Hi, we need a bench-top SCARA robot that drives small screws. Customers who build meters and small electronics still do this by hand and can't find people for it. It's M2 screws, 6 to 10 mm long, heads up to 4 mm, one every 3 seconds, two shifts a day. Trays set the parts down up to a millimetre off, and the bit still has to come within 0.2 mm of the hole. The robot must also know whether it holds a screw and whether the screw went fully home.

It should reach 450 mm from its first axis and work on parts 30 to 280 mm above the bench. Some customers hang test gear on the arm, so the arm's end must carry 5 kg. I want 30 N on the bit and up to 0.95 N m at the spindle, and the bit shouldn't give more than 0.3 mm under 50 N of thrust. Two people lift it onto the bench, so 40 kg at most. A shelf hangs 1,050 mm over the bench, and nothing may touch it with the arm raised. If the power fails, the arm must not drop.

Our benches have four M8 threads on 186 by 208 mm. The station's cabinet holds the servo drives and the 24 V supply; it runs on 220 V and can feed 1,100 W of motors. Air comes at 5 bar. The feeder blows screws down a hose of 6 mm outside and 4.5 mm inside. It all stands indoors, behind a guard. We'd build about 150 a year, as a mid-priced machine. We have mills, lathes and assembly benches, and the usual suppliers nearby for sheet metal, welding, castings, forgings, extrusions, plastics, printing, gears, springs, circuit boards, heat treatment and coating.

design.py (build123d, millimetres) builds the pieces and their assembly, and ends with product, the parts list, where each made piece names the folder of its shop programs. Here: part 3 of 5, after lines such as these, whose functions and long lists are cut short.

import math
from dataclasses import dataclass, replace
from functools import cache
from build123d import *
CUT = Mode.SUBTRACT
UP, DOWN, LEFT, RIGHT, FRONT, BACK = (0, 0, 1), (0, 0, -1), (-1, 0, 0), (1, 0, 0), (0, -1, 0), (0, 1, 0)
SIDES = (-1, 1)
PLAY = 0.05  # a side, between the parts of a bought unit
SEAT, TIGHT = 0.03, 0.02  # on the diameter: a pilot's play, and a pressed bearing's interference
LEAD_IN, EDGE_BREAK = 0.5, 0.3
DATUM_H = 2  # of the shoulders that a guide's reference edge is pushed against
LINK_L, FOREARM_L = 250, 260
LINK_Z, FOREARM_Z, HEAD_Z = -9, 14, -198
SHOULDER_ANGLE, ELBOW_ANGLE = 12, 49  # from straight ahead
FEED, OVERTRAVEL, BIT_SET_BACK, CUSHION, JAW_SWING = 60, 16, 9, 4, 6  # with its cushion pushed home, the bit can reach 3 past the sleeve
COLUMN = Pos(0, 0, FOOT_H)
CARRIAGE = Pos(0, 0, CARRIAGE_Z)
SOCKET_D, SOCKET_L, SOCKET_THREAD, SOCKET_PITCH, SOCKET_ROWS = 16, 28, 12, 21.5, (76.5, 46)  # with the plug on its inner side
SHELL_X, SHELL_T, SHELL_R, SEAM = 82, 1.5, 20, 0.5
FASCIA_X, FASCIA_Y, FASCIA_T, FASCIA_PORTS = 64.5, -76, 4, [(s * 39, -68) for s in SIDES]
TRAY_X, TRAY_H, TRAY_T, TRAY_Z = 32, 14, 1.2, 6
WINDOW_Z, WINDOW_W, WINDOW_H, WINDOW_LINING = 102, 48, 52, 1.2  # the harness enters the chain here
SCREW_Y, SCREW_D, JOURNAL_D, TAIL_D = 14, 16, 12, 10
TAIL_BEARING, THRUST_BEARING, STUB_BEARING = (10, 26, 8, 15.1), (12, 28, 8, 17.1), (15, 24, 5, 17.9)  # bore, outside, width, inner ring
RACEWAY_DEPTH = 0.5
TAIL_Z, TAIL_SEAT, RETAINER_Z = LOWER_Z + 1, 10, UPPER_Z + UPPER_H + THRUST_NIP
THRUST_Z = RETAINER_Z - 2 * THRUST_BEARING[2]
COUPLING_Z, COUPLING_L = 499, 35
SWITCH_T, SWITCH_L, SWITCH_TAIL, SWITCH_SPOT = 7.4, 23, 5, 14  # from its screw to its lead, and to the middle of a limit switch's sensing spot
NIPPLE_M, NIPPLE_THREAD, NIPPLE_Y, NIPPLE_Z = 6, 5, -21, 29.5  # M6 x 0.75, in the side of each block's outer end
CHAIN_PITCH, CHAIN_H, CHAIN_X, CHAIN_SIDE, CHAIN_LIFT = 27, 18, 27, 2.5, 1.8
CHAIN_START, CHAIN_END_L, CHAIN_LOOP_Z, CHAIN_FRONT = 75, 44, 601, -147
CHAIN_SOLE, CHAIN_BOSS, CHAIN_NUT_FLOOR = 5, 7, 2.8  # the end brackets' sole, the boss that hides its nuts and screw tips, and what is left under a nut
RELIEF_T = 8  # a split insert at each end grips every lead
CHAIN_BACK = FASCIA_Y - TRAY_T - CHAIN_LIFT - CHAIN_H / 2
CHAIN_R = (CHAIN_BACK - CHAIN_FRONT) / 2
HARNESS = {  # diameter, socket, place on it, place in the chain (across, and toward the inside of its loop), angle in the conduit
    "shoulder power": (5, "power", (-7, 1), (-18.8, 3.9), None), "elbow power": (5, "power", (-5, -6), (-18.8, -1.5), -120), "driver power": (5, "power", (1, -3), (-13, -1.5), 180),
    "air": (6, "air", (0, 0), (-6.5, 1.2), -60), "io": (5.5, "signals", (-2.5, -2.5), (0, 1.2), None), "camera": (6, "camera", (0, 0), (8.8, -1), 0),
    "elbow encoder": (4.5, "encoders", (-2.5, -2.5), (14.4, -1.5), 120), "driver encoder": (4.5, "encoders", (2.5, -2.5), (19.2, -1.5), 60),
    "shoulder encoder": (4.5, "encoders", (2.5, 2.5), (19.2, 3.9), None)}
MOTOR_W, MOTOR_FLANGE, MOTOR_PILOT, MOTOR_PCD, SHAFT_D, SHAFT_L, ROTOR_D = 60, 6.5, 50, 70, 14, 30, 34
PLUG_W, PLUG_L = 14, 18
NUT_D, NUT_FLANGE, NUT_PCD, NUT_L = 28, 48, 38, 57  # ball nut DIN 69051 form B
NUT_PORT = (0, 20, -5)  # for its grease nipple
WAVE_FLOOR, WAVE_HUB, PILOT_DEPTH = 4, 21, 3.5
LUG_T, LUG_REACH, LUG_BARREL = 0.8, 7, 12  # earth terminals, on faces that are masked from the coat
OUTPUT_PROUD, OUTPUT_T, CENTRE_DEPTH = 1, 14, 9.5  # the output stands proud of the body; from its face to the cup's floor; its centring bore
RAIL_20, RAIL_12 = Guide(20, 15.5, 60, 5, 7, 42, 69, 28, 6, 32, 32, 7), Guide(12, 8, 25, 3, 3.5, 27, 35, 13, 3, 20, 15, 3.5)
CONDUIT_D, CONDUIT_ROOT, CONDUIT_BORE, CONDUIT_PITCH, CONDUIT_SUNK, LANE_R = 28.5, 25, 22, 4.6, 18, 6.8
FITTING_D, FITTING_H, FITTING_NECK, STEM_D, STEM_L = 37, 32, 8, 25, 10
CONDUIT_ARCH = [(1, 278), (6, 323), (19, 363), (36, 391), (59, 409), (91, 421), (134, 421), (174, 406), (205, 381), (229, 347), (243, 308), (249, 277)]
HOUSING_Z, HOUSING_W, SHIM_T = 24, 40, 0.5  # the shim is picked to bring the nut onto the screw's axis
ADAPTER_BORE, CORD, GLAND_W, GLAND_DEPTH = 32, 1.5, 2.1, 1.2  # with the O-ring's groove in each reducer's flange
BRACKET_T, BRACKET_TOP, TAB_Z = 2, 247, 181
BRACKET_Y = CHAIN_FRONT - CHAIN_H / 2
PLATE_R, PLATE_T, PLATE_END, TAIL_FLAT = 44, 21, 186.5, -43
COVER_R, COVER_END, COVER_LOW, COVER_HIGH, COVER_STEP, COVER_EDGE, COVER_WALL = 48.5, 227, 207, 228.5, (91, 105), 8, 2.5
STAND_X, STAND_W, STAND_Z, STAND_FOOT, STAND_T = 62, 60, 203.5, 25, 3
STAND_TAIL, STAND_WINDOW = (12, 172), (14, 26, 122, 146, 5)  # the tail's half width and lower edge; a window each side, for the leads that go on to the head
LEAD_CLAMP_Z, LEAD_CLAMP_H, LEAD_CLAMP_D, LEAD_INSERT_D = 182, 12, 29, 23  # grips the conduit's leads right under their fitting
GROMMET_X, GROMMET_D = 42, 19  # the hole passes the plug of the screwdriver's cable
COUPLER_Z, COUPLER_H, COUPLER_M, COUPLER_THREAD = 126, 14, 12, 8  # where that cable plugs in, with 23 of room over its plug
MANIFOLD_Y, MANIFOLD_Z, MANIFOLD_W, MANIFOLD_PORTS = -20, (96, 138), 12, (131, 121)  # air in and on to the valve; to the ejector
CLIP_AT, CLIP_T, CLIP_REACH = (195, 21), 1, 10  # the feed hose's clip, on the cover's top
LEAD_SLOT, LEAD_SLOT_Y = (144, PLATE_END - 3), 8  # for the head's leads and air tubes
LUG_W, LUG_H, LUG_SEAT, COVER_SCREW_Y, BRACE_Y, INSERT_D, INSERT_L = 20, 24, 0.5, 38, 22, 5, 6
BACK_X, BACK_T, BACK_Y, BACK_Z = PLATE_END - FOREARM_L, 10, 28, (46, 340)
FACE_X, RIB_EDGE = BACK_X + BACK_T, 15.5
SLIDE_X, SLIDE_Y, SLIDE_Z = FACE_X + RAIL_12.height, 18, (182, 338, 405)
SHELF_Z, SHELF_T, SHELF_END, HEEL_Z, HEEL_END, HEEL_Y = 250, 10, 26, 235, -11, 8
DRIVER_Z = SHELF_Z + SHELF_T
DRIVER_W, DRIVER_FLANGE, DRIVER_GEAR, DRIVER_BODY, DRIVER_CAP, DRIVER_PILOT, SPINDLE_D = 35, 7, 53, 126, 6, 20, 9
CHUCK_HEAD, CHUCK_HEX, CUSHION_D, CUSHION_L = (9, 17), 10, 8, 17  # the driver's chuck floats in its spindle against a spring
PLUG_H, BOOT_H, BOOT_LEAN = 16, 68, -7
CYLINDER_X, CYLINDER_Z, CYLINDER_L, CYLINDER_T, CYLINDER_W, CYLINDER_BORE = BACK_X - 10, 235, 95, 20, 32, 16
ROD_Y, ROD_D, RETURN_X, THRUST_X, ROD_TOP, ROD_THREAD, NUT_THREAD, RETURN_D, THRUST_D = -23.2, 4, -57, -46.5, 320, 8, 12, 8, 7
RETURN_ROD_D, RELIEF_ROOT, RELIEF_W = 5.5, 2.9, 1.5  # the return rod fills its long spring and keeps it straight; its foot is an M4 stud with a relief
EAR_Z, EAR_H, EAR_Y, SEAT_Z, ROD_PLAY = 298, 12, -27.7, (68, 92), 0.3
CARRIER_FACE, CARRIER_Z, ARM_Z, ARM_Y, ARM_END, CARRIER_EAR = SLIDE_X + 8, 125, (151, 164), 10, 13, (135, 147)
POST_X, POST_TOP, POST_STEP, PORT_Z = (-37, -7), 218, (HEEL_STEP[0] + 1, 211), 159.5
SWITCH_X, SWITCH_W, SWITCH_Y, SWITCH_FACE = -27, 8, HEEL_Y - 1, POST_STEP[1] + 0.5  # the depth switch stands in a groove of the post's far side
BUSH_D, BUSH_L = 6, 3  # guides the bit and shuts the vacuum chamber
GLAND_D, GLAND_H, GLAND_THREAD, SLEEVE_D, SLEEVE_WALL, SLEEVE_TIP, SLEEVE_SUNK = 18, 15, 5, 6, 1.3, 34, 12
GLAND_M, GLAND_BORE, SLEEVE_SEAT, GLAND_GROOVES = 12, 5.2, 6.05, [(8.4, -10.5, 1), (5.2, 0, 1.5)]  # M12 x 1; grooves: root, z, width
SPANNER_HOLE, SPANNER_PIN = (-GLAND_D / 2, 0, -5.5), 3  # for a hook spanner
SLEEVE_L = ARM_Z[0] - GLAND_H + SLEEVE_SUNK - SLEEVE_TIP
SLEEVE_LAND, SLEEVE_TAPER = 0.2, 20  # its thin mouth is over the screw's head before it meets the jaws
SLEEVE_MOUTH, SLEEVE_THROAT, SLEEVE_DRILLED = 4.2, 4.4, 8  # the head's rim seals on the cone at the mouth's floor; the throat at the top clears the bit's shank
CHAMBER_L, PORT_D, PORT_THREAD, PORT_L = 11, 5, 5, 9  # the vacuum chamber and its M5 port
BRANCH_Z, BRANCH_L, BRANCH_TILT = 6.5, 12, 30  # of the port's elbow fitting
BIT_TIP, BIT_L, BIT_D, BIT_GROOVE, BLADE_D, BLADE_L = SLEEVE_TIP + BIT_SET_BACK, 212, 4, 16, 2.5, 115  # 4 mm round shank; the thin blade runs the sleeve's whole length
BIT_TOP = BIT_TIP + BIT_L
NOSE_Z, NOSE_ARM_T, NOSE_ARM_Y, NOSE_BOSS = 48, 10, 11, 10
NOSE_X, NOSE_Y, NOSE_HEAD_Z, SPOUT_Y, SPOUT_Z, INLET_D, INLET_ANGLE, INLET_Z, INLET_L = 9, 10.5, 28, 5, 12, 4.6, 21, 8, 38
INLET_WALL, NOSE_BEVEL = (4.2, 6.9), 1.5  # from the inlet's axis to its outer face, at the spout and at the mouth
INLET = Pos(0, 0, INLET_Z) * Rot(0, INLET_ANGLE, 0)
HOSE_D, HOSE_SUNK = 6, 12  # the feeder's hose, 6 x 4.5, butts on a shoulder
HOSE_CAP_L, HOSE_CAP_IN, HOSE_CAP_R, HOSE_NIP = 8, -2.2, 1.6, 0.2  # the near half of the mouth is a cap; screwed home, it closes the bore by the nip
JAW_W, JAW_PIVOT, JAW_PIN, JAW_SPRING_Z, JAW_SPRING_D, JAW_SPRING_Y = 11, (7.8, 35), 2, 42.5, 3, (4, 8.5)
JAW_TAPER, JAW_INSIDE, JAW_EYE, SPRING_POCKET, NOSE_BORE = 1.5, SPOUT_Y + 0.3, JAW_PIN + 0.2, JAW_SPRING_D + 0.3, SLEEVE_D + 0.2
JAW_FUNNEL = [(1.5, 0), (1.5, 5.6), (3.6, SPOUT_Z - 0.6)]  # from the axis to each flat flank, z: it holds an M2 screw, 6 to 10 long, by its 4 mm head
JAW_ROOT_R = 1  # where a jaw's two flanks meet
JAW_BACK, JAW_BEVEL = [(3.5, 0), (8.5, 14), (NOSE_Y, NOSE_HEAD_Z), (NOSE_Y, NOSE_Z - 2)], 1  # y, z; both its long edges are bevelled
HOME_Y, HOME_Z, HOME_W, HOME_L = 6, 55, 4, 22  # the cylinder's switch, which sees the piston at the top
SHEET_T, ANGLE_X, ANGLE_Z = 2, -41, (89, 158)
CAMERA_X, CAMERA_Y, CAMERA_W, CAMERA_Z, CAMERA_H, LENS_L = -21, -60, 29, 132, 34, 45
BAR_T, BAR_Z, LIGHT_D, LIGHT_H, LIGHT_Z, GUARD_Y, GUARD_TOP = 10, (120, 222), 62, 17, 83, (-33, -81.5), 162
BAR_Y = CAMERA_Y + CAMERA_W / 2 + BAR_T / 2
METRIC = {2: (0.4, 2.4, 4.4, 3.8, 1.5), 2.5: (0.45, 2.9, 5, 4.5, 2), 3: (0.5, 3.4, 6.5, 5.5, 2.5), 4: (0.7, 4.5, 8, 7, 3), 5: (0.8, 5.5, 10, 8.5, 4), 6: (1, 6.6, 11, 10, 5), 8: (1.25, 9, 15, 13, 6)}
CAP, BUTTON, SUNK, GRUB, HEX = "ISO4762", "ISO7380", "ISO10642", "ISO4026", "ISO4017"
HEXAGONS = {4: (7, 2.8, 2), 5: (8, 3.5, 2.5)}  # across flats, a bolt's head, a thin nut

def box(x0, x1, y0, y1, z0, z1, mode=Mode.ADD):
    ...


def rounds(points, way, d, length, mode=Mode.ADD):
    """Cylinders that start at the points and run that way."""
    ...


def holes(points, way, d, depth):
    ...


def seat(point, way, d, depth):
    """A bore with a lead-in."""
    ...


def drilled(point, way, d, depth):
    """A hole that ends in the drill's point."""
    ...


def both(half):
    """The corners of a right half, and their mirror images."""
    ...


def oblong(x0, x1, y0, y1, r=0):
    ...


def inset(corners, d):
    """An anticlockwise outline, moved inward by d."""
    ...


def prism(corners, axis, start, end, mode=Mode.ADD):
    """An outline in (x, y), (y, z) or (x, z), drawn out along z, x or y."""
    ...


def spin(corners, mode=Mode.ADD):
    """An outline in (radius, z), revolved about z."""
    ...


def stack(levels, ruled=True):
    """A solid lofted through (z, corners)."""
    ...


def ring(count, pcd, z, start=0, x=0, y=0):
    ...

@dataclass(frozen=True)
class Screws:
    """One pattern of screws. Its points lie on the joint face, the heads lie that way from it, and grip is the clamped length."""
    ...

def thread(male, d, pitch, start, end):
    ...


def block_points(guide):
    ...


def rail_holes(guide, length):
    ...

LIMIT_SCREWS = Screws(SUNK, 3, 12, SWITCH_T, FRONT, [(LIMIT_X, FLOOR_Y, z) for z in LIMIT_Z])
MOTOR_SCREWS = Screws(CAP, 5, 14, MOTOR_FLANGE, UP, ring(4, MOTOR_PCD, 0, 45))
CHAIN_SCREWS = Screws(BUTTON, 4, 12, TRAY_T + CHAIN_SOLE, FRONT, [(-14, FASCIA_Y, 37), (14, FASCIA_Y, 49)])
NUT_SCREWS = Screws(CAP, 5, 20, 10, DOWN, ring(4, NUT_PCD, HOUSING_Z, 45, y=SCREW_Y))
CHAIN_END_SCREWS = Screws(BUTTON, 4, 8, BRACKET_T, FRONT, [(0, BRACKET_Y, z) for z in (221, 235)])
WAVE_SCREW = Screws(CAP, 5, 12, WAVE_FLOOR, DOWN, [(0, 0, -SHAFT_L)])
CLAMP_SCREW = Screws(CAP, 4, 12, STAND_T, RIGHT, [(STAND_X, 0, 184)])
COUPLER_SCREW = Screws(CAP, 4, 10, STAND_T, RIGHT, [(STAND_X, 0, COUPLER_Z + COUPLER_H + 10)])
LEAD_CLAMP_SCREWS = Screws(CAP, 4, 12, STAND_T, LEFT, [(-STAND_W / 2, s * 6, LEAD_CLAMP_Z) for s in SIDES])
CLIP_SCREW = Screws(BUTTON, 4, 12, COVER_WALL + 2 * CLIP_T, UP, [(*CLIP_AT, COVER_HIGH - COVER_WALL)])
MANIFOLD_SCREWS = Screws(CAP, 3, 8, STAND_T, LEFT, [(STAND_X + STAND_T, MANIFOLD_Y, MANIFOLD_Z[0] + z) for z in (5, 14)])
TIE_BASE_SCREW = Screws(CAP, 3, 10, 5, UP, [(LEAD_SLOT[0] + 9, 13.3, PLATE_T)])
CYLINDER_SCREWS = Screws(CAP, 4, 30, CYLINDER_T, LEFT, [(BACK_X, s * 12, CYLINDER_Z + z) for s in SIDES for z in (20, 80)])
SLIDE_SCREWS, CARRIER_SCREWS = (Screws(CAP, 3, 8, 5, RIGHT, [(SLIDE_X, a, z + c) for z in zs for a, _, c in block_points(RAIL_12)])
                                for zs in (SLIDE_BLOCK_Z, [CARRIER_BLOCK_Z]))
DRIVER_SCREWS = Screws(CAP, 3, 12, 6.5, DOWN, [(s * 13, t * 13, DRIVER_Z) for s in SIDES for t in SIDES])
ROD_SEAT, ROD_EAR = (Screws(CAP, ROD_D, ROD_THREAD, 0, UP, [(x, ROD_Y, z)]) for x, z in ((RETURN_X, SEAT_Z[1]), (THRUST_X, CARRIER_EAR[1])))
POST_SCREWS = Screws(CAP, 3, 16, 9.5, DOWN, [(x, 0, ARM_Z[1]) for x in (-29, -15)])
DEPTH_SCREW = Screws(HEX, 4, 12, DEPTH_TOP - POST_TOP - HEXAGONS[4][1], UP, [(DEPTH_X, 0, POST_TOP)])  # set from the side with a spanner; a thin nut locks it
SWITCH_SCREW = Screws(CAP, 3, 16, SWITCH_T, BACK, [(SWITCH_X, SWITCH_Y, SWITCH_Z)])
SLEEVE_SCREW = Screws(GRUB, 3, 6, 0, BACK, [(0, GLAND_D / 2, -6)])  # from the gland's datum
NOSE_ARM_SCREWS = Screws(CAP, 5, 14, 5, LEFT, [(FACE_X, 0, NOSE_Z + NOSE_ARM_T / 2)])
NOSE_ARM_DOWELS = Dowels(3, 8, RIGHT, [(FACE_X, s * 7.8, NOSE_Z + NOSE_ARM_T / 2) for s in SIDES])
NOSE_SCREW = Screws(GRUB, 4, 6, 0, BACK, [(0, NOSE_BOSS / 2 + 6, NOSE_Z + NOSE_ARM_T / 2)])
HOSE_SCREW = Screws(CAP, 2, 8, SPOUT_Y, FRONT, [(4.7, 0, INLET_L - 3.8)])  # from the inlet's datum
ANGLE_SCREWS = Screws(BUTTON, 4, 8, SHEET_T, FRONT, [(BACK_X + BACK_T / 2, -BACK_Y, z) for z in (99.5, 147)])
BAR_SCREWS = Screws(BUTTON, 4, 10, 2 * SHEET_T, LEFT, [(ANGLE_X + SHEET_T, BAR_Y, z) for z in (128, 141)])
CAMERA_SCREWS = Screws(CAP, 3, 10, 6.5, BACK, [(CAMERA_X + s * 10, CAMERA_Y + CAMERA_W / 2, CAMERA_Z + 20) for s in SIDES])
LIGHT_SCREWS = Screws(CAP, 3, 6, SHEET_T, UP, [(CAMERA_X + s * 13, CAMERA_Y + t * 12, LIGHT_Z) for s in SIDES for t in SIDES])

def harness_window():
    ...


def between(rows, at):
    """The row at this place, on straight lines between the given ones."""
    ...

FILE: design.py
def make_return_rod():
    r, crest, c, top = RETURN_ROD_D / 2, ROD_D / 2, LEAD_IN, ROD_TOP - RETURN_ROD_Z
    with BuildPart() as rod:
        spin([(0, 0), (crest - c, 0), (crest, c), (crest, ROD_THREAD), (r, ROD_THREAD), (r, top - c), (r - c, top), (0, top)])
        spin(oblong(RELIEF_ROOT / 2, r, ROD_THREAD - RELIEF_W, ROD_THREAD), CUT)
    return rod.part


def make_rod(length):
    with BuildPart() as rod:
        rounds([(0, 0, 0)], UP, ROD_D, length)
    return rod.part


def make_spring(d, wire, length):
    with BuildPart() as spring:
        spin(oblong(d / 2 - wire, d / 2, 0, length))
    return spring.part


def make_sleeve_carrier():
    half, far = RAIL_12.block_w / 2 + 1, SLIDE_Y
    with BuildPart() as carrier:
        prism([(far, CARRIER_Z, 2), (far, ARM_Z[1], 2), (-half, ARM_Z[1], 2), (-half, CARRIER_EAR[1], 2.5), (EAR_Y, CARRIER_EAR[1]), (EAR_Y, CARRIER_EAR[0]),
               (-half, CARRIER_EAR[0], 2.5), (-half, CARRIER_Z, 2)], "x", SLIDE_X - DATUM_H, CARRIER_FACE)
        box(SLIDE_X - DATUM_H, SLIDE_X, EAR_Y, RAIL_12.block_w / 2, CARRIER_Z, ARM_Z[1], CUT)
        prism(oblong(-ARM_Y, ARM_Y, *ARM_Z, 2), "x", CARRIER_FACE, ARM_END)
        holes([(0, 0, ARM_Z[0])], UP, GLAND_M, GLAND_THREAD + 1.5)
        holes([(0, 0, ARM_Z[0])], UP, GLAND_M - 1, CHAMBER_L)
        holes([(0, 0, ARM_Z[1])], DOWN, BUSH_D, BUSH_L)
        holes([(ARM_END, 0, PORT_Z)], LEFT, PORT_D, PORT_THREAD)
        holes([(ARM_END, 0, PORT_Z)], LEFT, PORT_D - METRIC[PORT_D][0], PORT_L)
        ROD_EAR.tap(through=CARRIER_EAR[1] - CARRIER_EAR[0])
        CARRIER_SCREWS.clear(sunk=CARRIER_FACE - SLIDE_X - CARRIER_SCREWS.grip)
        POST_SCREWS.clear(sunk=5)
    return carrier.part


def make_depth_post():
    (back, front), (step, low) = POST_X, POST_STEP
    with BuildPart() as post:
        prism([(back, ARM_Z[1]), (front, ARM_Z[1]), (front, POST_TOP), (step, POST_TOP), (step, low, 3.5), (back, low)], "y", -HEEL_Y, HEEL_Y)
        box(SWITCH_X - SWITCH_W / 2 - PLAY, SWITCH_X + SWITCH_W / 2 + PLAY, SWITCH_Y, HEEL_Y, ARM_Z[1], POST_TOP, CUT)
        for screws in (POST_SCREWS, DEPTH_SCREW, SWITCH_SCREW):
            screws.tap()
    return post.part


def make_vacuum_gland():
    r, c, crest = GLAND_D / 2, LEAD_IN, GLAND_M / 2
    with BuildPart() as gland:
        spin([(0, -GLAND_H), (r - c, -GLAND_H), (r, c - GLAND_H), (r, 0), (crest, 0), (crest, GLAND_THREAD - 0.7), (crest - 0.7, GLAND_THREAD), (0, GLAND_THREAD)])
        for root, z, width in GLAND_GROOVES:
            spin(oblong(root, r, z, z + width), CUT)
        holes([(0, 0, GLAND_THREAD)], DOWN, GLAND_BORE, GLAND_H + GLAND_THREAD)
        holes([(0, 0, -GLAND_H)], UP, SLEEVE_SEAT, SLEEVE_SUNK)
        drilled(SPANNER_HOLE, RIGHT, SPANNER_PIN, SPANNER_PIN)
        SLEEVE_SCREW.tap(through=GLAND_D / 2)
    return gland.part


def sleeve_mouth():
    lip = SLEEVE_MOUTH / 2 + SLEEVE_LAND
    return [(lip, 0), (SLEEVE_D / 2, (SLEEVE_D / 2 - lip) / math.tan(math.radians(SLEEVE_TAPER)))]


def make_vacuum_sleeve():
    """A wear part. With its set screw slack it draws out down through the nose, and the bit after it."""
    bore = SLEEVE_D / 2 - SLEEVE_WALL
    with BuildPart() as sleeve:
        spin([(bore, 0), *sleeve_mouth(), (SLEEVE_D / 2, SLEEVE_L), (bore, SLEEVE_L)])
        for end, way, d in ((0, UP, SLEEVE_MOUTH), (SLEEVE_L, DOWN, SLEEVE_THROAT)):
            drilled((0, 0, end), way, d, SLEEVE_DRILLED)
    return sleeve.part


def make_nose_arm():
    with BuildPart() as arm:
        prism([(FACE_X, -NOSE_ARM_Y), (8, -NOSE_ARM_Y, 6), (8, NOSE_ARM_Y, 6), (FACE_X, NOSE_ARM_Y)], "z", NOSE_Z, NOSE_Z + NOSE_ARM_T)
        seat((0, 0, NOSE_Z), UP, NOSE_BOSS, NOSE_ARM_T)
        NOSE_SCREW.tap(through=NOSE_ARM_Y - 2)
        NOSE_ARM_SCREWS.tap()
        NOSE_ARM_DOWELS.ream(1)
    return arm.part


def inlet_point(along, aside=0):
    """A point by the inlet's axis, in x and z."""
    a = math.radians(INLET_ANGLE)
    return along * math.sin(a) + aside * math.cos(a), INLET_Z + along * math.cos(a) - aside * math.sin(a)


def inlet_face():
    """The inlet's outer face, as (aside, along) at the spout and at the mouth."""
    a, (low, high) = math.radians(INLET_ANGLE), INLET_WALL
    return [(low, (SPOUT_Z - INLET_Z + low * math.sin(a)) / math.cos(a)), (high, INLET_L)]


def cap_seat(over):
    """The cut-out for the hose cap, in x and z. It runs out so far past the mouth and the outer face."""
    low, out = INLET_L - HOSE_CAP_L, INLET_WALL[1] + over
    return [(*inlet_point(low, HOSE_CAP_IN), HOSE_CAP_R), inlet_point(low, out), inlet_point(INLET_L + over, out), inlet_point(INLET_L + over, HOSE_CAP_IN)]


def make_nose():
    slot, (mouth_x, mouth_z), a = JAW_W / 2 + 0.1, inlet_point(INLET_L), math.radians(INLET_ANGLE)
    over, inward = (INLET * Pos(0, 0, INLET_L + 1)).position, (-math.sin(a), 0, -math.cos(a))
    with BuildPart() as nose:
        prism([(-JAW_W / 2, SPOUT_Z), *(inlet_point(along, aside) for aside, along in inlet_face()), (NOSE_X, mouth_z + (mouth_x - NOSE_X) * math.tan(a), 3.2),
               (NOSE_X, NOSE_Z), (-NOSE_X, NOSE_Z), (-NOSE_X, NOSE_HEAD_Z), (-JAW_W / 2, NOSE_HEAD_Z, 3.2)], "y", -SPOUT_Y, SPOUT_Y)
        for s in SIDES:
            prism([(s * slot, -NOSE_Y), (s * (NOSE_X - NOSE_BEVEL), -NOSE_Y), (s * NOSE_X, NOSE_BEVEL - NOSE_Y), (s * NOSE_X, NOSE_Y - NOSE_BEVEL), (s * (NOSE_X - NOSE_BEVEL), NOSE_Y),
                   (s * slot, NOSE_Y)], "z", NOSE_HEAD_Z, NOSE_Z)
        rounds([(0, 0, NOSE_Z)], UP, NOSE_BOSS - SEAT, NOSE_ARM_T - 1)
        holes([(0, 0, 0)], UP, NOSE_BORE, 70)
        holes([over], inward, INLET_D, INLET_L + 1)
        drilled(over, inward, HOSE_D, HOSE_SUNK + 1)
        prism(cap_seat(1), "y", -SPOUT_Y, 0, CUT)
        holes([(-NOSE_X, s * JAW_PIVOT[0], JAW_PIVOT[1]) for s in SIDES], RIGHT, JAW_PIN, 2 * NOSE_X)
        for s in SIDES:
            holes([(0, s * JAW_SPRING_Y[0], JAW_SPRING_Z)], (0, s, 0), SPRING_POCKET, 2)
        HOSE_SCREW.tap(through=SPOUT_Y, frame=INLET)
    return nose.part


def make_hose_cap():
    """From the inlet's datum. Its groove is shallower than half the hose, so the screw seats and the hose is gripped all round, with 4.3 left clear."""
    low, inner = INLET_L - HOSE_CAP_L + PLAY, HOSE_CAP_IN + PLAY
    with BuildPart() as cap:
        prism([(inner, low, HOSE_CAP_R), (*between([p[::-1] for p in inlet_face()], low), low), inlet_face()[1], (inner, INLET_L)], "y", -SPOUT_Y, 0)
        holes([(0, HOSE_NIP, low)], UP, HOSE_D, HOSE_CAP_L)
        HOSE_SCREW.clear()
    return cap.part


def jaw_vee(flank):
    """The section of the funnel: a square with two corners on the split, so that the sleeve bears on flat flanks."""
    corner = flank * math.sqrt(2)
    return [(corner, 0), (0, corner, JAW_ROOT_R), (-corner, 0), (0, -corner)]


def make_jaw():
    """The far jaw; turned about the bit's axis it is the near one."""
    inside, toe = JAW_INSIDE, JAW_FUNNEL[-1][1]
    with BuildPart() as jaw:
        prism([(0, 0), *JAW_BACK, (inside + 1.3, JAW_BACK[-1][1]), (inside, JAW_PIVOT[1]), (inside, toe), (0, toe)], "x", -JAW_W / 2, JAW_W / 2)
        back = jaw.faces().filter_by(lambda face: face.normal_at().Y > 0.5)
        chamfer(back.edges().filter_by(Plane.YZ), JAW_BEVEL)
        prism(both([(JAW_W / 2 - JAW_TAPER, 0), (JAW_W / 2, toe), (JAW_W / 2, NOSE_Z)]), "y", 0, NOSE_Y, Mode.INTERSECT)
        add(stack([(z, jaw_vee(flank)) for flank, z in JAW_FUNNEL]), mode=CUT)
        holes([(-JAW_W / 2, *JAW_PIVOT)], RIGHT, JAW_EYE, JAW_W)
        holes([(0, JAW_SPRING_Y[1], JAW_SPRING_Z)], FRONT, SPRING_POCKET, 4)
    return jaw.part


def make_camera_angle():
    t, face = SHEET_T, -BACK_Y - SHEET_T
    with BuildPart() as angle:
        prism([(BACK_X, -BACK_Y), (ANGLE_X + t, -BACK_Y, 2 * t), (ANGLE_X + t, -50), (ANGLE_X, -50), (ANGLE_X, face, t), (BACK_X, face)], "z", *ANGLE_Z)
        prism([(BACK_X, ANGLE_Z[0], 3), (0, ANGLE_Z[0]), (0, ANGLE_Z[1]), (BACK_X, ANGLE_Z[1], 3)], "y", -60, 0, Mode.INTERSECT)
        prism(oblong(-58.5, -47.5, 100, 148, 5.5), "y", face, -BACK_Y, CUT)
        ANGLE_SCREWS.clear()
        BAR_SCREWS.clear()
    return angle.part


def make_light_bracket():
    t, web, (far, near) = SHEET_T, ANGLE_X - SHEET_T, GUARD_Y
    low, sole = LIGHT_Z + 2 * t + 1, near + 2 * t + 1.5
    with BuildPart() as bracket:
        prism([(web, far), (web, near, 2 * t), (0, near), (0, near + t), (ANGLE_X, near + t, t), (ANGLE_X, far)], "z", low, GUARD_TOP)
        prism([(web, low), (-14, low, 2), (-27, GUARD_TOP, 3), (web, GUARD_TOP)], "y", near, far, Mode.INTERSECT)
        prism([(web, low), (web, LIGHT_Z, 2 * t), (CAMERA_X + 17, LIGHT_Z), (CAMERA_X + 17, LIGHT_Z + t), (ANGLE_X, LIGHT_Z + t, t), (ANGLE_X, low)], "y", sole, far)
        prism(oblong(BAR_Y - 2.25, BAR_Y + 2.25, 93, 155, 2.25), "x", web, ANGLE_X, CUT)
        holes([(CAMERA_X, CAMERA_Y, LIGHT_Z)], UP, 26, t)
        holes([(-31, near, z) for z in (98, 149)], BACK, 2.5, t)
        LIGHT_SCREWS.clear()
    return bracket.part


def make_camera_bar():
    x0, edge = ANGLE_X + SHEET_T, CAMERA_X + CAMERA_W / 2 + 1
    with BuildPart() as bar:
        prism([(x0, BAR_Z[0]), (x0 + 13, BAR_Z[0], 2), (x0 + 13, CAMERA_Z + 8, 4), (edge, CAMERA_Z + 8, 2), (edge, CAMERA_Z + 32, 2), (x0 + 13, CAMERA_Z + 32, 4),
               (x0 + 13, BAR_Z[1], 1), (x0, BAR_Z[1], 1)], "y", BAR_Y - BAR_T / 2, BAR_Y + BAR_T / 2)
        BAR_SCREWS.tap()
        CAMERA_SCREWS.clear(sunk=5)
    return bar.part


# ---- Bought parts
def hexagon(flats):
    return [p[:2] for p in ring(6, flats / math.cos(math.pi / 6), 0)]


@cache
def make_screw(standard, d, length):
    head, key = METRIC[d][3:]
    r, tip = d / 2, 0.12 * d
    crown, top = {CAP: ([(r, 0), (head / 2, 0), (head / 2, 0.9 * d), (0.45 * head, d)], d),
                  BUTTON: ([(r, 0), (0.95 * d, 0), (0.95 * d, 0.08 * d), (0.86 * d, 0.22 * d), (0.66 * d, 0.42 * d), (0.42 * d, 0.55 * d)], 0.55 * d),
                  SUNK: ([(r, -0.62 * d), (1.12 * d, 0)], 0), GRUB: ([(r, 0)], 0), HEX: ([(r, 0)], 0)}[standard]
    with BuildPart() as screw:
        spin([(0, -length), (r - tip, -length), (r, tip - length), *crown, (0, top)])
        if standard == HEX:
            prism(hexagon(HEXAGONS[d][0]), "z", 0, HEXAGONS[d][1])
        else:
            prism(hexagon(key if standard == CAP else 0.6 * d if standard != GRUB else r), "z", top - 0.45 * d, top, CUT)
    return screw.part


def make_nut(d, flats, height):
    with BuildPart() as nut:
        prism(hexagon(flats), "z", 0, height)
        holes([(0, 0, 0)], UP, d, height)
    return nut.part


def make_thin_nut(d):
    flats, _, height = HEXAGONS[d]
    return make_nut(d, flats, height)


def make_bush(bore, d, length):
    with BuildPart() as bush:
        spin(oblong(bore / 2, d / 2, 0, length))
    return bush.part


def make_insert():
    with BuildPart() as insert:
        spin(oblong(2, INSERT_D / 2, -INSERT_L, 0))
    return insert.part


def make_dowel(d, length):
    r, c = d / 2, d / 10
    with BuildPart() as dowel:
        spin([(0, 0), (r - c, 0), (r, c), (r, length - c), (r - c, length), (0, length)])
    return dowel.part


def make_o_ring(bore, cord):
    with BuildPart() as seal:
        Torus((bore + cord) / 2, cord / 2)
    return seal.part


def ball_row(bearing, play=0):
    """The balls, which hold ring to ring, as one rib in the inner ring's raceway"""
    _, _, width, race = bearing
    half = width / 6 + play
    return oblong(race / 2 - RACEWAY_DEPTH - play, race / 2 + 1, width / 2 - half, width / 2 + half)


def make_inner_ring(bearing):
    bore, _, width, race = bearing
    with BuildPart() as inner:
        spin(oblong(bore / 2, race / 2, 0, width))
        spin(ball_row(bearing, PLAY), CUT)
    return inner.part


def make_outer_ring(bearing):
    _, outside, width, race = bearing
    r, step = race / 2 + PLAY, (outside + race) / 4
    with BuildPart() as outer:
        spin([(r, 0.3), (step, 0.3), (step, 0), (outside / 2, 0), (outside / 2, width), (step, width), (step, width - 0.3), (r, width - 0.3)])
        spin(ball_row(bearing))
    return outer.part


def motor_plugs(length, offset):
    """Where the power plug and the encoder plug begin."""
    return (-offset, 18), (offset, length - PLUG_L - 4)


def make_motor(length, offset):
    half, notch = MOTOR_W / 2, 19.5
    with BuildPart() as motor:
        prism(oblong(-half, half, -half, half, 6), "z", 0, MOTOR_FLANGE)
        prism(both([(notch, -half, 1), (notch, -notch, 4), (half, -notch, 1), (half, notch, 1), (notch, notch, 4), (notch, half, 1)]), "z", MOTOR_FLANGE, length)
        rounds([(0, 0, 0)], DOWN, MOTOR_PILOT, 3)
        for x, z in motor_plugs(length, offset):
            prism(oblong(x - PLUG_W / 2, x + PLUG_W / 2, half - 2, half + PLUG_W, 2), "z", z, z + PLUG_L)
        holes([(0, 0, -3)], UP, SHAFT_D + 2 * PLAY, length - 5)
        holes([(0, 0, 12 - PLAY)], UP, ROTOR_D + 1, length - 40 + 2 * PLAY)
        MOTOR_SCREWS.clear()
    return motor.part


def make_rotor(length, keyed=True):
    with BuildPart() as rotor:
        rounds([(0, 0, -SHAFT_L)], UP, SHAFT_D, SHAFT_L + length - 10)
        rounds([(0, 0, 12)], UP, ROTOR_D, length - 40)
        if keyed:
            box(0, SHAFT_D / 2 + 2, -2.5, 2.5, 1 - SHAFT_L, 17 - SHAFT_L)  # key DIN 6885, 5 x 5
            WAVE_SCREW.tap()
    return rotor.part


def output_race(unit, play=0):
    """The crossed rollers, which hold output to housing, as one rib"""
    return oblong(unit.hub_d / 2 - 1, unit.hub_d / 2 + 3 + play, 8 - unit.hub_h - play, 14 - unit.hub_h + play)


def make_reducer_housing(unit, screws, frame):
    hub, cup, top, low = unit.hub_d / 2 + PLAY, unit.cup_d / 2 + PLAY, unit.flange_t + unit.spigot_h, OUTPUT_PROUD - unit.hub_h
    floor = OUTPUT_T - unit.hub_h + PLAY
    with BuildPart() as housing:
        spin([(hub, low), (unit.body_d / 2 - LEAD_IN, low), (unit.body_d / 2, low + LEAD_IN), (unit.body_d / 2, 0), (unit.flange_d / 2, 0), (unit.flange_d / 2, unit.flange_t),
              (unit.spigot_d / 2, unit.flange_t), (unit.spigot_d / 2, top), (cup, top), (cup, floor), (hub, floor)])
        spin(output_race(unit, PLAY), CUT)
        spin(oblong(unit.seal_d / 2 - 0.3, unit.seal_d / 2 - 0.3 + GLAND_W, unit.flange_t - GLAND_DEPTH, unit.flange_t), CUT)
        screws.clear(frame=frame)
    return housing.part


def make_flexspline(unit, screws, frame):
    hub, cup, face, floor = unit.hub_d / 2, unit.cup_d / 2, -unit.hub_h, OUTPUT_T - unit.hub_h
    with BuildPart() as output:
        spin([(0, face), (hub - LEAD_IN, face), (hub, face + LEAD_IN), (hub, floor), (cup, floor), (cup, unit.flange_t), (cup - 1, unit.flange_t), (cup - 1, floor), (0, floor)])
        spin(output_race(unit))
        seat((0, 0, face), UP, unit.centre_d, CENTRE_DEPTH)
        holes(screws.at(0, frame), UP, screws.d, screws.depth)
    return output.part


def make_wave_generator(unit):
    r, end = unit.cup_d / 2 - 1 - PLAY, unit.motor_z - SHAFT_L
    low, top = end - WAVE_FLOOR, end - WAVE_FLOOR + WAVE_HUB
    with BuildPart() as wave:
        spin([(2.75, low), (13, low), (13, 0), (r, 0), (r, unit.flange_t), (13, unit.flange_t), (13, top), (SHAFT_D / 2, top), (SHAFT_D / 2, end), (2.75, end)])
        box(0, SHAFT_D / 2 + 2.3, -2.5, 2.5, end, top, CUT)
    return wave.part


def rail_section(guide, play=0):
    w, h = guide.rail_w / 2 + play, guide.rail_h + play
    return both([(w, 0), (w, -0.45 * guide.rail_h), (w - 0.1 * guide.rail_w, -0.62 * guide.rail_h), (w, -0.79 * guide.rail_h), (w, -h)])


def make_rail(guide, length):
    with BuildPart() as rail:
        prism(rail_section(guide), "z", 0, length)
        Screws(CAP, guide.screw, 0, guide.grip, FRONT, [(0, 0, z) for z in rail_holes(guide, length)]).clear(sunk=guide.rail_h)
    return rail.part


def block_threads(guide):
    return Screws(CAP, guide.screw, 0, 0, FRONT, block_points(guide)).threads(guide.tapped)


def nipple_ports(guide):
    """In the sides of a block's outer end; the one that is not used is plugged."""
    return [thread(False, NIPPLE_M, 0.75, (s * guide.block_w / 2, NIPPLE_Y, NIPPLE_Z), (s * (guide.block_w / 2 - NIPPLE_THREAD - 1), NIPPLE_Y, NIPPLE_Z)) for s in SIDES]


def make_block(guide, ports=()):
    w, half = guide.block_w / 2, guide.block_l / 2
    with BuildPart() as block:
        prism(oblong(-w, w, -guide.height, -guide.gap, 1), "z", -half, half)
        prism(rail_section(guide, 0.03), "z", -half, half, CUT)
        holes(block_points(guide), BACK, guide.screw, guide.tapped)
        for port in ports:
            holes([port["from"]], Vector(port["to"]) - Vector(port["from"]), NIPPLE_M, NIPPLE_THREAD + 1)
    return block.part


def make_nipple(angled):
    """A grease nipple; the angled one's head points along y."""
    root, way = ((0, 4, 4.5), BACK) if angled else ((0, 0, 3), UP)
    with BuildPart() as nipple:
        rounds([(0, 0, 0)], DOWN, NIPPLE_M, NIPPLE_THREAD)
        prism(oblong(-4, 4, -4, 4) if angled else hexagon(7), "z", 0, 9 if angled else 3)
        rounds([root], way, 4.5, 3)
        with Locations(Vector(root) + Vector(way) * 4):
            Sphere(3.25)
    return nipple.part


def make_ball_screw():
    low, top = TAIL_Z + TAIL_BEARING[2], COUPLING_Z + 13
    with BuildPart() as screw:
        spin([(0, TAIL_Z - 2), (TAIL_D / 2 + 0.005, TAIL_Z - 2), (TAIL_D / 2 + 0.005, low), (7.4, low), (SCREW_D / 2, low + 2), (SCREW_D / 2, THRUST_Z), (JOURNAL_D / 2, THRUST_Z), (JOURNAL_D / 2, COUPLING_Z - 2),
              (TAIL_D / 2, COUPLING_Z - 2), (TAIL_D / 2, top), (0, top)])
    return screw.part


def make_ball_nut():
    with BuildPart() as nut:
        rounds([(0, 0, 0)], DOWN, NUT_FLANGE, NUT_SCREWS.grip)
        box(-30, 30, -20, 20, -20, 0, Mode.INTERSECT)
        rounds([(0, 0, 0)], UP, NUT_D, NUT_L - NUT_SCREWS.grip)
        holes([(0, 0, -NUT_SCREWS.grip)], UP, SCREW_D + 2 * PLAY, NUT_L)
        NUT_SCREWS.clear(frame=Pos(0, -SCREW_Y, -HOUSING_Z))
        holes([NUT_PORT], FRONT, NIPPLE_M, NIPPLE_THREAD + 1)
    return nut.part


def make_locknut():
    with BuildPart() as nut:
        rounds([(0, 0, 0)], UP, 17, 5)
        prism(hexagon(17), "z", 5, 10)
        holes([(0, 0, 0)], UP, JOURNAL_D, 10)
    return nut.part


def make_coupling():
    with BuildPart() as coupling:
        spin([(TAIL_D / 2, 0), (15, 0), (15, 13), (13, 13), (13, 22), (15, 22), (15, COUPLING_L), (SHAFT_D / 2, COUPLING_L), (SHAFT_D / 2, 15), (TAIL_D / 2, 15)])
        for z in (0, COUPLING_L - 12):
            box(0, 15, -0.5, 0.5, z, z + 12, CUT)
    return coupling.part


def make_switch(sunk=False):
    with BuildPart() as switch:
        box(-SWITCH_W / 2, SWITCH_W / 2, -SWITCH_T, 0, -SWITCH_TAIL, SWITCH_L - SWITCH_TAIL)
        if sunk:
            replace(LIMIT_SCREWS, points=[(0, 0, 0)]).clear()
        else:
            holes([(0, 0, 0)], FRONT, 3.2, SWITCH_T)
    return switch.part


def make_socket(bore, d=SOCKET_D):
    """A feed-through, with the keyed plug of its leads on the inner side."""
    r = d / 2
    with BuildPart() as socket:
        spin([(0, -SOCKET_L), (r - 0.5, -SOCKET_L), (r - 0.5, -SOCKET_THREAD - 2), (r - 2, -SOCKET_THREAD - 2), (r - 2, -SOCKET_THREAD), (r, -SOCKET_THREAD), (r, 0), (r + 2, 0), (r + 2, 2),
              (r - 1, 2), (r - 1, 9), (bore / 2, 9), (bore / 2, 1), (0, 1)])
        if bore > 8:
            box(-1, 1, bore / 2 - 1.5, bore / 2 + 0.5, 1, 9)  # key
    return socket.part


def chain_pin(k):
    """Where pin k of the cable chain lies, in y and z."""
    s = CHAIN_START + k * CHAIN_PITCH - CHAIN_LOOP_Z
    turn = min(max(s / CHAIN_R, 0), math.pi)
    return Vector(0, CHAIN_BACK - CHAIN_R * (1 - math.cos(turn)), CHAIN_LOOP_Z + CHAIN_R * math.sin(turn) + min(s, 0) - max(s - math.pi * CHAIN_R, 0))


@cache
def chain_link(outer, open_back=False):
    """One link, along z from its first pin. Outer and inner side plates take turns; the back is a lid."""
    x, h, inside = CHAIN_X - CHAIN_SIDE * (not outer), CHAIN_H / 2, CHAIN_X - 2 * CHAIN_SIDE
    with BuildPart() as link:
        for s in SIDES:
            prism(oblong(-h, h, -h, CHAIN_PITCH + h, h), "x", s * x, s * (x - CHAIN_SIDE))
            box(s * inside, s * CHAIN_X, -h, h, h + 0.5, CHAIN_PITCH - h - 0.5)
            if outer:
                holes([(s * x, 0, z) for z in (0, CHAIN_PITCH)], (-s, 0, 0), 6, 0.8)  # the pins' eyes
        box(-inside, inside, -h, 2 - h, 7, CHAIN_PITCH - 7)
        if not open_back:
            box(-inside, inside, h - 2, h, 0, CHAIN_PITCH)
    return link.part


def make_chain(first, last):
    """The fixed run with its end bracket, or the loop with the bracket on the carriage."""
    with BuildPart() as chain:
        for k in range(first, last):
            a, b = chain_pin(k), chain_pin(k + 1)
            add(Plane(origin=a, x_dir=RIGHT, z_dir=b - a).location * chain_link(k % 2 == 0, k < 2))
        pin, sole, face = (chain_pin(0), FASCIA_Y - TRAY_T, 1) if first == 0 else (chain_pin(last), BRACKET_Y, -1)
        for s in SIDES:
            box(s * (CHAIN_X - 2 * CHAIN_SIDE), s * CHAIN_X, pin.Y - CHAIN_H / 2, pin.Y + CHAIN_H / 2, pin.Z - CHAIN_END_L, pin.Z)
        box(-CHAIN_X, CHAIN_X, sole, sole - face * CHAIN_SOLE, pin.Z - CHAIN_END_L, pin.Z - 17)
        if first == 0:
            CHAIN_SCREWS.clear()
        else:
            box(-5.5, 5.5, sole, sole + CHAIN_BOSS, pin.Z - CHAIN_END_L, pin.Z - 17)
            for x, y, z in CHAIN_END_SCREWS.at(0, COLUMN.inverse() * CARRIAGE):
                holes([(x, y, z)], BACK, METRIC[CHAIN_END_SCREWS.d][1], CHAIN_BOSS)
                prism([(x + u, z + v) for u, v in hexagon(7.1)], "y", y + CHAIN_NUT_FLOOR, y + CHAIN_BOSS, CUT)
    return chain.part

def make_strain_relief():
    inside, half = CHAIN_X - 2 * CHAIN_SIDE, CHAIN_H / 2 - 2
    with BuildPart() as relief:
        box(-inside, inside, -half, half, -RELIEF_T / 2, RELIEF_T / 2)
        for d, _, _, (x, inward), _ in HARNESS.values():
            holes([(x, -inward, -RELIEF_T / 2)], UP, d + PLAY, RELIEF_T)
    return relief.part


def make_fitting():
    with BuildPart() as fitting:
        spin([(10.5, -STEM_L), (STEM_D / 2, -STEM_L), (STEM_D / 2, 0), (16, 0), (16, 3), (13, 3), (13, FITTING_NECK), (14.5, FITTING_NECK), (14.5, FITTING_NECK + 3), (10.5, FITTING_NECK + 3)])
    return fitting.part


def make_fitting_collar():
    """The fitting's swivelling half. Its barb drops into the conduit's third groove."""
    r, bore, floor = FITTING_D / 2, CONDUIT_D / 2 + 0.15, FITTING_H - CONDUIT_SUNK
    barb = floor + 3 * conduit_path().length / round(conduit_path().length / CONDUIT_PITCH)
    with BuildPart() as collar:
        spin([(13 + PLAY, 3 + PLAY), (16, 3 + PLAY), (r, 5), (r, FITTING_H - 2), (r - 2, FITTING_H), (bore, FITTING_H), (bore, barb + 0.7), (bore - 0.6, barb), (bore - 0.6, barb - 0.4), (bore, barb - 0.4),
              (bore, floor), (10.5, floor), (10.5, FITTING_NECK + 3 + PLAY), (14.5 + PLAY, FITTING_NECK + 3 + PLAY), (14.5 + PLAY, FITTING_NECK - PLAY), (13 + PLAY, FITTING_NECK - PLAY)])
        with Locations((0, 0, FITTING_H - 11)), PolarLocations(r, 4, 35):
            Box(6, 10, 7, mode=CUT)  # the latches' windows
    return collar.part


@cache
def conduit_path():
    start, end = TAB_Z - LINK_Z + FITTING_H, FOREARM_Z + STAND_Z + FITTING_H
    arch = Edge.make_spline([Vector(0, 0, start + 3), *(Vector(x, 0, z) for x, z in CONDUIT_ARCH), Vector(LINK_L, 0, end + 3)], [Vector(UP), Vector(DOWN)])
    return Wire([Edge.make_line((0, 0, start - CONDUIT_SUNK), arch @ 0), arch, Edge.make_line(arch @ 1, (LINK_L, 0, end - CONDUIT_SUNK))])


def make_conduit():
    path = conduit_path()
    count = round(path.length / CONDUIT_PITCH)

    def hoop(t, d):
        return Wire.make_circle(d / 2, Plane(origin=path @ t, x_dir=BACK, z_dir=path % t))

    crests = [hoop((k + f) / count, d) for k in range(count) for f, d in ((0, CONDUIT_ROOT), (0.25, CONDUIT_D), (0.75, CONDUIT_D))] + [hoop(1, CONDUIT_ROOT)]
    bore = [hoop(k / 40, CONDUIT_BORE) for k in range(41)]
    walls = [face for hoops in (crests, bore) for face in Shell.make_loft(hoops, ruled=True).faces()]
    return Solid(Shell(walls + [Face(crests[k], [bore[k]]) for k in (0, -1)])).fix()


def make_grommet():
    r = GROMMET_D / 2
    with BuildPart() as grommet:
        spin([(4.1, -COVER_WALL - 0.9), (r + 1.5, -COVER_WALL - 0.9), (r + 1.5, -COVER_WALL), (r, -COVER_WALL), (r, 0), (r + 2, 0), (r + 2, 1.5), (4.1, 1.5)])
    return grommet.part


def make_edge_grommet():
    """It lines the harness window through tray and front cover."""
    front, back, t = FASCIA_Y - TRAY_T, FASCIA_Y + FASCIA_T, WINDOW_LINING
    with BuildPart() as grommet:
        prism(inset(harness_window(), -2), "y", front - t, front)
        prism(harness_window(), "y", front, back)
        prism(inset(harness_window(), -0.6), "y", back, back + t)
        prism(inset(harness_window(), t), "y", front - t, back + t, CUT)
    return grommet.part


def make_earth_lug():
    with BuildPart() as lug:
        prism([(-2, -LUG_REACH), (2, -LUG_REACH), (4, 0), (4, 4, 3), (-4, 4, 3), (-4, 0)], "z", 0, LUG_T)
        rounds([(0, -LUG_REACH, 0)], UP, 4, LUG_BARREL)
        holes([(0, 0, 0)], UP, 4.3, LUG_T)
    return lug.part


def make_cable_clamp():
    """It takes the pull off the screwdriver's cable, under the grommet."""
    z = CLAMP_SCREW.points[0][2]
    with BuildPart() as clamp:
        prism([(GROMMET_X - 6.5, -6.5, 6.5), (STAND_X, -6.5), (STAND_X, 6.5), (GROMMET_X - 6.5, 6.5, 6.5)], "z", z - 5, z + 5)
        holes([(GROMMET_X, 0, z - 5)], UP, 8.1, 10)
        holes(CLAMP_SCREW.points, LEFT, CLAMP_SCREW.d, CLAMP_SCREW.depth)
    return clamp.part


def forearm_lanes():
    """Where each of the conduit's leads comes down into the forearm, and its diameter."""
    return {name: ((0, 0) if turn is None else ring(1, 2 * LANE_R, 0, 180 - turn - ELBOW_ANGLE)[0][:2], d) for name, (d, *_, turn) in HARNESS.items() if "shoulder" not in name}


def make_lead_clamp():
    r, (low, top) = LEAD_CLAMP_D / 2, (LEAD_CLAMP_Z + s * LEAD_CLAMP_H / 2 for s in SIDES)
    with BuildPart() as clamp:
        rounds([(0, 0, low)], UP, LEAD_CLAMP_D, LEAD_CLAMP_H)
        box(-STAND_W / 2, 0, 1 - STAND_TAIL[0], STAND_TAIL[0] - 1, low, top)
        box(0, r + 3, -3, 3, low, top)  # its latch
        holes([(0, 0, low)], UP, LEAD_INSERT_D, LEAD_CLAMP_H)
        holes(LEAD_CLAMP_SCREWS.points, RIGHT, LEAD_CLAMP_SCREWS.d, LEAD_CLAMP_SCREWS.depth)
    return clamp.part


def make_lead_insert():
    """Slit rubber, drawn as the clamp squeezes it onto the leads."""
    low = LEAD_CLAMP_Z - LEAD_CLAMP_H / 2
    with BuildPart() as insert:
        rounds([(0, 0, low)], UP, LEAD_INSERT_D, LEAD_CLAMP_H)
        for (x, y), d in forearm_lanes().values():
            holes([(x, y, low)], UP, d + PLAY, LEAD_CLAMP_H)
    return insert.part


def make_hose_clip():
    """It takes the drag of the feed hose, which arches down from here to the nose. Its datum is its screw, on the cover's top."""
    r = HOSE_D / 2 + CLIP_T
    with BuildPart() as clip:
        prism(oblong(-6, 6, -5, CLIP_REACH, 2), "z", 0, 2 * CLIP_T)
        rounds([(-6, CLIP_REACH, r)], RIGHT, 2 * r, 12)
        holes([(-6, CLIP_REACH, r)], RIGHT, HOSE_D, 12)
        holes([(0, 0, 0)], UP, METRIC[CLIP_SCREW.d][1], 2 * CLIP_T)
    return clip.part


def make_driver_coupler():
    """The keyed socket of the screwdriver's cable. Power and encoder have a chamber each, and enter from the side."""
    top = COUPLER_Z + COUPLER_H
    with BuildPart() as coupler:
        prism(oblong(GROMMET_X - 10, STAND_X, -10, 10, 2), "z", COUPLER_Z, top)
        box(STAND_X - 10, STAND_X, -6, 6, top, COUPLER_SCREW.points[0][2] + 5)
        holes([(GROMMET_X, 0, top)], DOWN, COUPLER_M, COUPLER_THREAD + 1)
        holes(COUPLER_SCREW.points, LEFT, COUPLER_SCREW.d, COUPLER_SCREW.depth)
    return coupler.part


def make_coupler_plug():
    with BuildPart() as plug:
        spin([(0, -COUPLER_THREAD), (COUPLER_M / 2, -COUPLER_THREAD), (COUPLER_M / 2, 0), (9, 0), (9, PLUG_H - 1), (8, PLUG_H), (0, PLUG_H)])
    return plug.part


def make_air_manifold():
    x, half = STAND_X + STAND_T, MANIFOLD_W / 2
    with BuildPart() as manifold:
        prism(oblong(MANIFOLD_Y - half, MANIFOLD_Y + half, *MANIFOLD_Z, 2), "x", x, x + MANIFOLD_W)
        for z, d, depth in zip(MANIFOLD_PORTS, (6, 4), (MANIFOLD_W, MANIFOLD_W - 3)):
            holes([(x + MANIFOLD_W, MANIFOLD_Y, z)], LEFT, d, depth)
        holes([(x + half, MANIFOLD_Y, MANIFOLD_PORTS[0])], DOWN, 3, MANIFOLD_PORTS[0] - MANIFOLD_PORTS[1])
        holes(MANIFOLD_SCREWS.points, RIGHT, MANIFOLD_SCREWS.d, MANIFOLD_SCREWS.depth)
    return manifold.part


def make_lead_tie():
    """It holds the head's leads before they leave through the slot."""
    (x, y, z), top = TIE_BASE_SCREW.points[0], PLATE_T + TIE_BASE_SCREW.grip
    loop = oblong(x - 6, x + 6, -LEAD_SLOT_Y, LEAD_SLOT_Y, 3)
    with BuildPart() as tie:
        prism(oblong(x - 5, x + 5, LEAD_SLOT_Y + 0.5, y + 4, 1), "z", z, top)
        prism(inset(loop, -1.2), "z", top - 3, top)
        prism(loop, "z", z, top, CUT)
        TIE_BASE_SCREW.clear()
    return tie.part


def make_cylinder():
    with BuildPart() as cylinder:
        prism(oblong(-CYLINDER_T / 2, CYLINDER_T / 2, -CYLINDER_W / 2, CYLINDER_W / 2, 1.5), "z", 0, CYLINDER_L)
        rounds([(-CYLINDER_T / 2, 0, z) for z in (8, CYLINDER_L - 8)], LEFT, 8, 10)  # ports with their throttles
        holes([(0, 0, 10)], UP, CYLINDER_BORE + 2 * PLAY, FEED + 8)
        holes([(0, 0, CYLINDER_L)], DOWN, 6 + 2 * PLAY, 20)
        CYLINDER_SCREWS.clear(frame=Pos(-CYLINDER_X, 0, -CYLINDER_Z))
        box(-CYLINDER_T / 2, 2 - CYLINDER_T / 2, HOME_Y - HOME_W / 2, HOME_Y + HOME_W / 2, 0, CYLINDER_L, CUT)  # the switch's groove
    return cylinder.part


def make_home_switch():
    with BuildPart() as switch:
        box(2 - CYLINDER_T / 2 - HOME_W, 2 - CYLINDER_T / 2, HOME_Y - HOME_W / 2, HOME_Y + HOME_W / 2, HOME_Z, HOME_Z + HOME_L)
    return switch.part


def make_piston():
    neck = SLIDE_Z[2] - CYLINDER_Z - 8
    with BuildPart() as piston:
        rounds([(0, 0, FEED + 10)], UP, CYLINDER_BORE, 8)
        rounds([(0, 0, FEED + 10)], UP, 6, neck - FEED - 10)
        rounds([(0, 0, neck)], UP, 5, 23)
    return piston.part


def driver_square(z0, z1):
    prism(oblong(-DRIVER_W / 2, DRIVER_W / 2, -DRIVER_W / 2, DRIVER_W / 2, 1.5), "z", z0, z1)


def make_driver_flange():
    with BuildPart() as flange:
        driver_square(0, DRIVER_FLANGE)
        rounds([(0, 0, 0)], DOWN, DRIVER_PILOT, 3)
        holes([(0, 0, -3)], UP, SPINDLE_D + 2 * PLAY, DRIVER_FLANGE + 3)
        DRIVER_SCREWS.tap(through=DRIVER_FLANGE, frame=Pos(0, 0, -DRIVER_Z))
    return flange.part


def make_driver_case():
    half = DRIVER_W / 2
    with BuildPart() as case:
        driver_square(DRIVER_FLANGE, DRIVER_BODY)
        for s in SIDES:
            prism([(-10, s * half), (-8, s * (half - 2)), (8, s * (half - 2)), (10, s * half)], "z", DRIVER_FLANGE, DRIVER_GEAR, CUT)
            box(-0.3, 0.3, s * half, s * (half - 0.4), DRIVER_GEAR, DRIVER_BODY, CUT)
        box(-half, half, -half, half, DRIVER_GEAR, DRIVER_GEAR + SEAM, CUT)  # the seam between gearbox and motor
        prism(inset(oblong(-half, half, -half, half, 1.5), SEAM), "z", DRIVER_GEAR, DRIVER_GEAR + SEAM)
        holes([(0, 0, DRIVER_FLANGE)], UP, 20 + 2 * PLAY, 90 + 2 * PLAY)
    return case.part


def make_driver_cap():
    with BuildPart() as cap:
        driver_square(DRIVER_BODY, DRIVER_BODY + DRIVER_CAP)
    return cap.part


def make_driver_plug():
    with BuildPart() as plug:
        spin([(0, 0), (7.5, 0), (7.5, 3), (9, 4), (9, PLUG_H - 1), (8, PLUG_H), (0, PLUG_H)])
        holes(ring(14, 19.4, 4), UP, 2.4, PLUG_H)
    return plug.part


def make_plug_boot():
    def hoop(z, d):
        return Wire.make_circle(d / 2, Plane(origin=(BOOT_LEAN * (z / BOOT_H) ** 2, 0, z)))

    ribs = [(6 + 3.5 * k + dz, d) for k in range(6) for dz, d in ((0, 13), (0.5, 11.6), (1.3, 11.6), (1.8, 13))]
    with BuildPart() as boot:
        add(Solid.make_loft([hoop(z, d) for z, d in [(0, 13), *ribs, (36, 13), (46, 12.4), (57, 11.8), (BOOT_H, 11)]], ruled=True))
    return boot.part


def make_spindle():
    low, top = CHUCK_HEAD
    with BuildPart() as spindle:
        rounds([(0, 0, DRIVER_FLANGE + PLAY)], UP, 20, 90)
        holes([(0, 0, 0)], UP, SPINDLE_D + 2 * PLAY, low)
        prism(hexagon(CHUCK_HEX + 2 * PLAY), "z", low, top + CUSHION, CUT)
        holes([(0, 0, top)], UP, CUSHION_D + 0.4, CUSHION_L)
    return spindle.part


def make_chuck():
    """Its hexagon takes the torque, and slides in the spindle."""
    with BuildPart() as chuck:
        rounds([(0, 0, HEEL_Z - DRIVER_Z)], UP, SPINDLE_D, DRIVER_Z - HEEL_Z + CHUCK_HEAD[0])
        prism(hexagon(CHUCK_HEX), "z", *CHUCK_HEAD)
        rounds([(0, 0, -19)], UP, 11, 7)  # the chuck's sleeve
        rounds([(0, -3, -15.5)], FRONT, 5.5, 5)  # and the head of its screw
        prism([(u, v - 15.5) for u, v in hexagon(2.5)], "y", -8, -6.5, CUT)
        holes([(0, 0, BIT_TOP - DRIVER_Z)], DOWN, BIT_D, 30)
        box(-BIT_D / 2, BIT_D / 2, 1, 3, BIT_TOP - DRIVER_Z - 5, BIT_TOP - DRIVER_Z)  # bears on the bit's flat
        with Locations((0, -BIT_D / 2 - 0.6, BIT_TOP - DRIVER_Z - BIT_GROOVE)):
            Sphere(1)  # the detent's ball
    return chuck.part


def make_bit():
    top, groove, blade = BIT_L, BIT_L - BIT_GROOVE, BLADE_D / 2
    with BuildPart() as bit:
        spin([(0, 0), (0.3, 0), (blade, 1.9), (blade, BLADE_L), (BIT_D / 2, BLADE_L + 2), (BIT_D / 2, groove - 1.1), (1.5, groove - 0.6), (1.5, groove + 0.6), (BIT_D / 2, groove + 1.1),
              (BIT_D / 2, top - 0.5), (1.5, top), (0, top)])
        with Locations((0, 0, 1.3)), PolarLocations(1.8, 4, 45):
            Box(2, 2, 2.6, rotation=(0, 0, 45), mode=CUT)
        box(-BIT_D, BIT_D, 1, 3, top - 5, top, CUT)
    return bit.part


def make_bit_bush():
    bore, r = BIT_D / 2 + 0.03, BUSH_D / 2 + 0.02
    with BuildPart() as bush:
        spin([(bore, -BUSH_L), (r - 0.2, -BUSH_L), (r, 0.3 - BUSH_L), (r, 0), (r + 1, 0), (r + 1, 1), (bore + 0.4, 1), (bore, 0.6)])
    return bush.part


def make_push_in():
    """A swivelling elbow; its branch points along -y."""
    with BuildPart() as fitting:
        rounds([(0, 0, 0)], DOWN, PORT_D, 3.5)
        prism(hexagon(8), "z", 0, 2)
        rounds([(0, 0, 2)], UP, 7, BRANCH_Z + 2.5)
        rounds([(0, 0, BRANCH_Z)], FRONT, 6, BRANCH_L)
        rounds([(0, -4, BRANCH_Z)], FRONT, 8, BRANCH_L - 4)
        holes([(0, 0, -3.5)], UP, 2.5, BRANCH_Z + 5.5)
        holes([(0, 0, BRANCH_Z)], FRONT, 2, BRANCH_L)
    return fitting.part
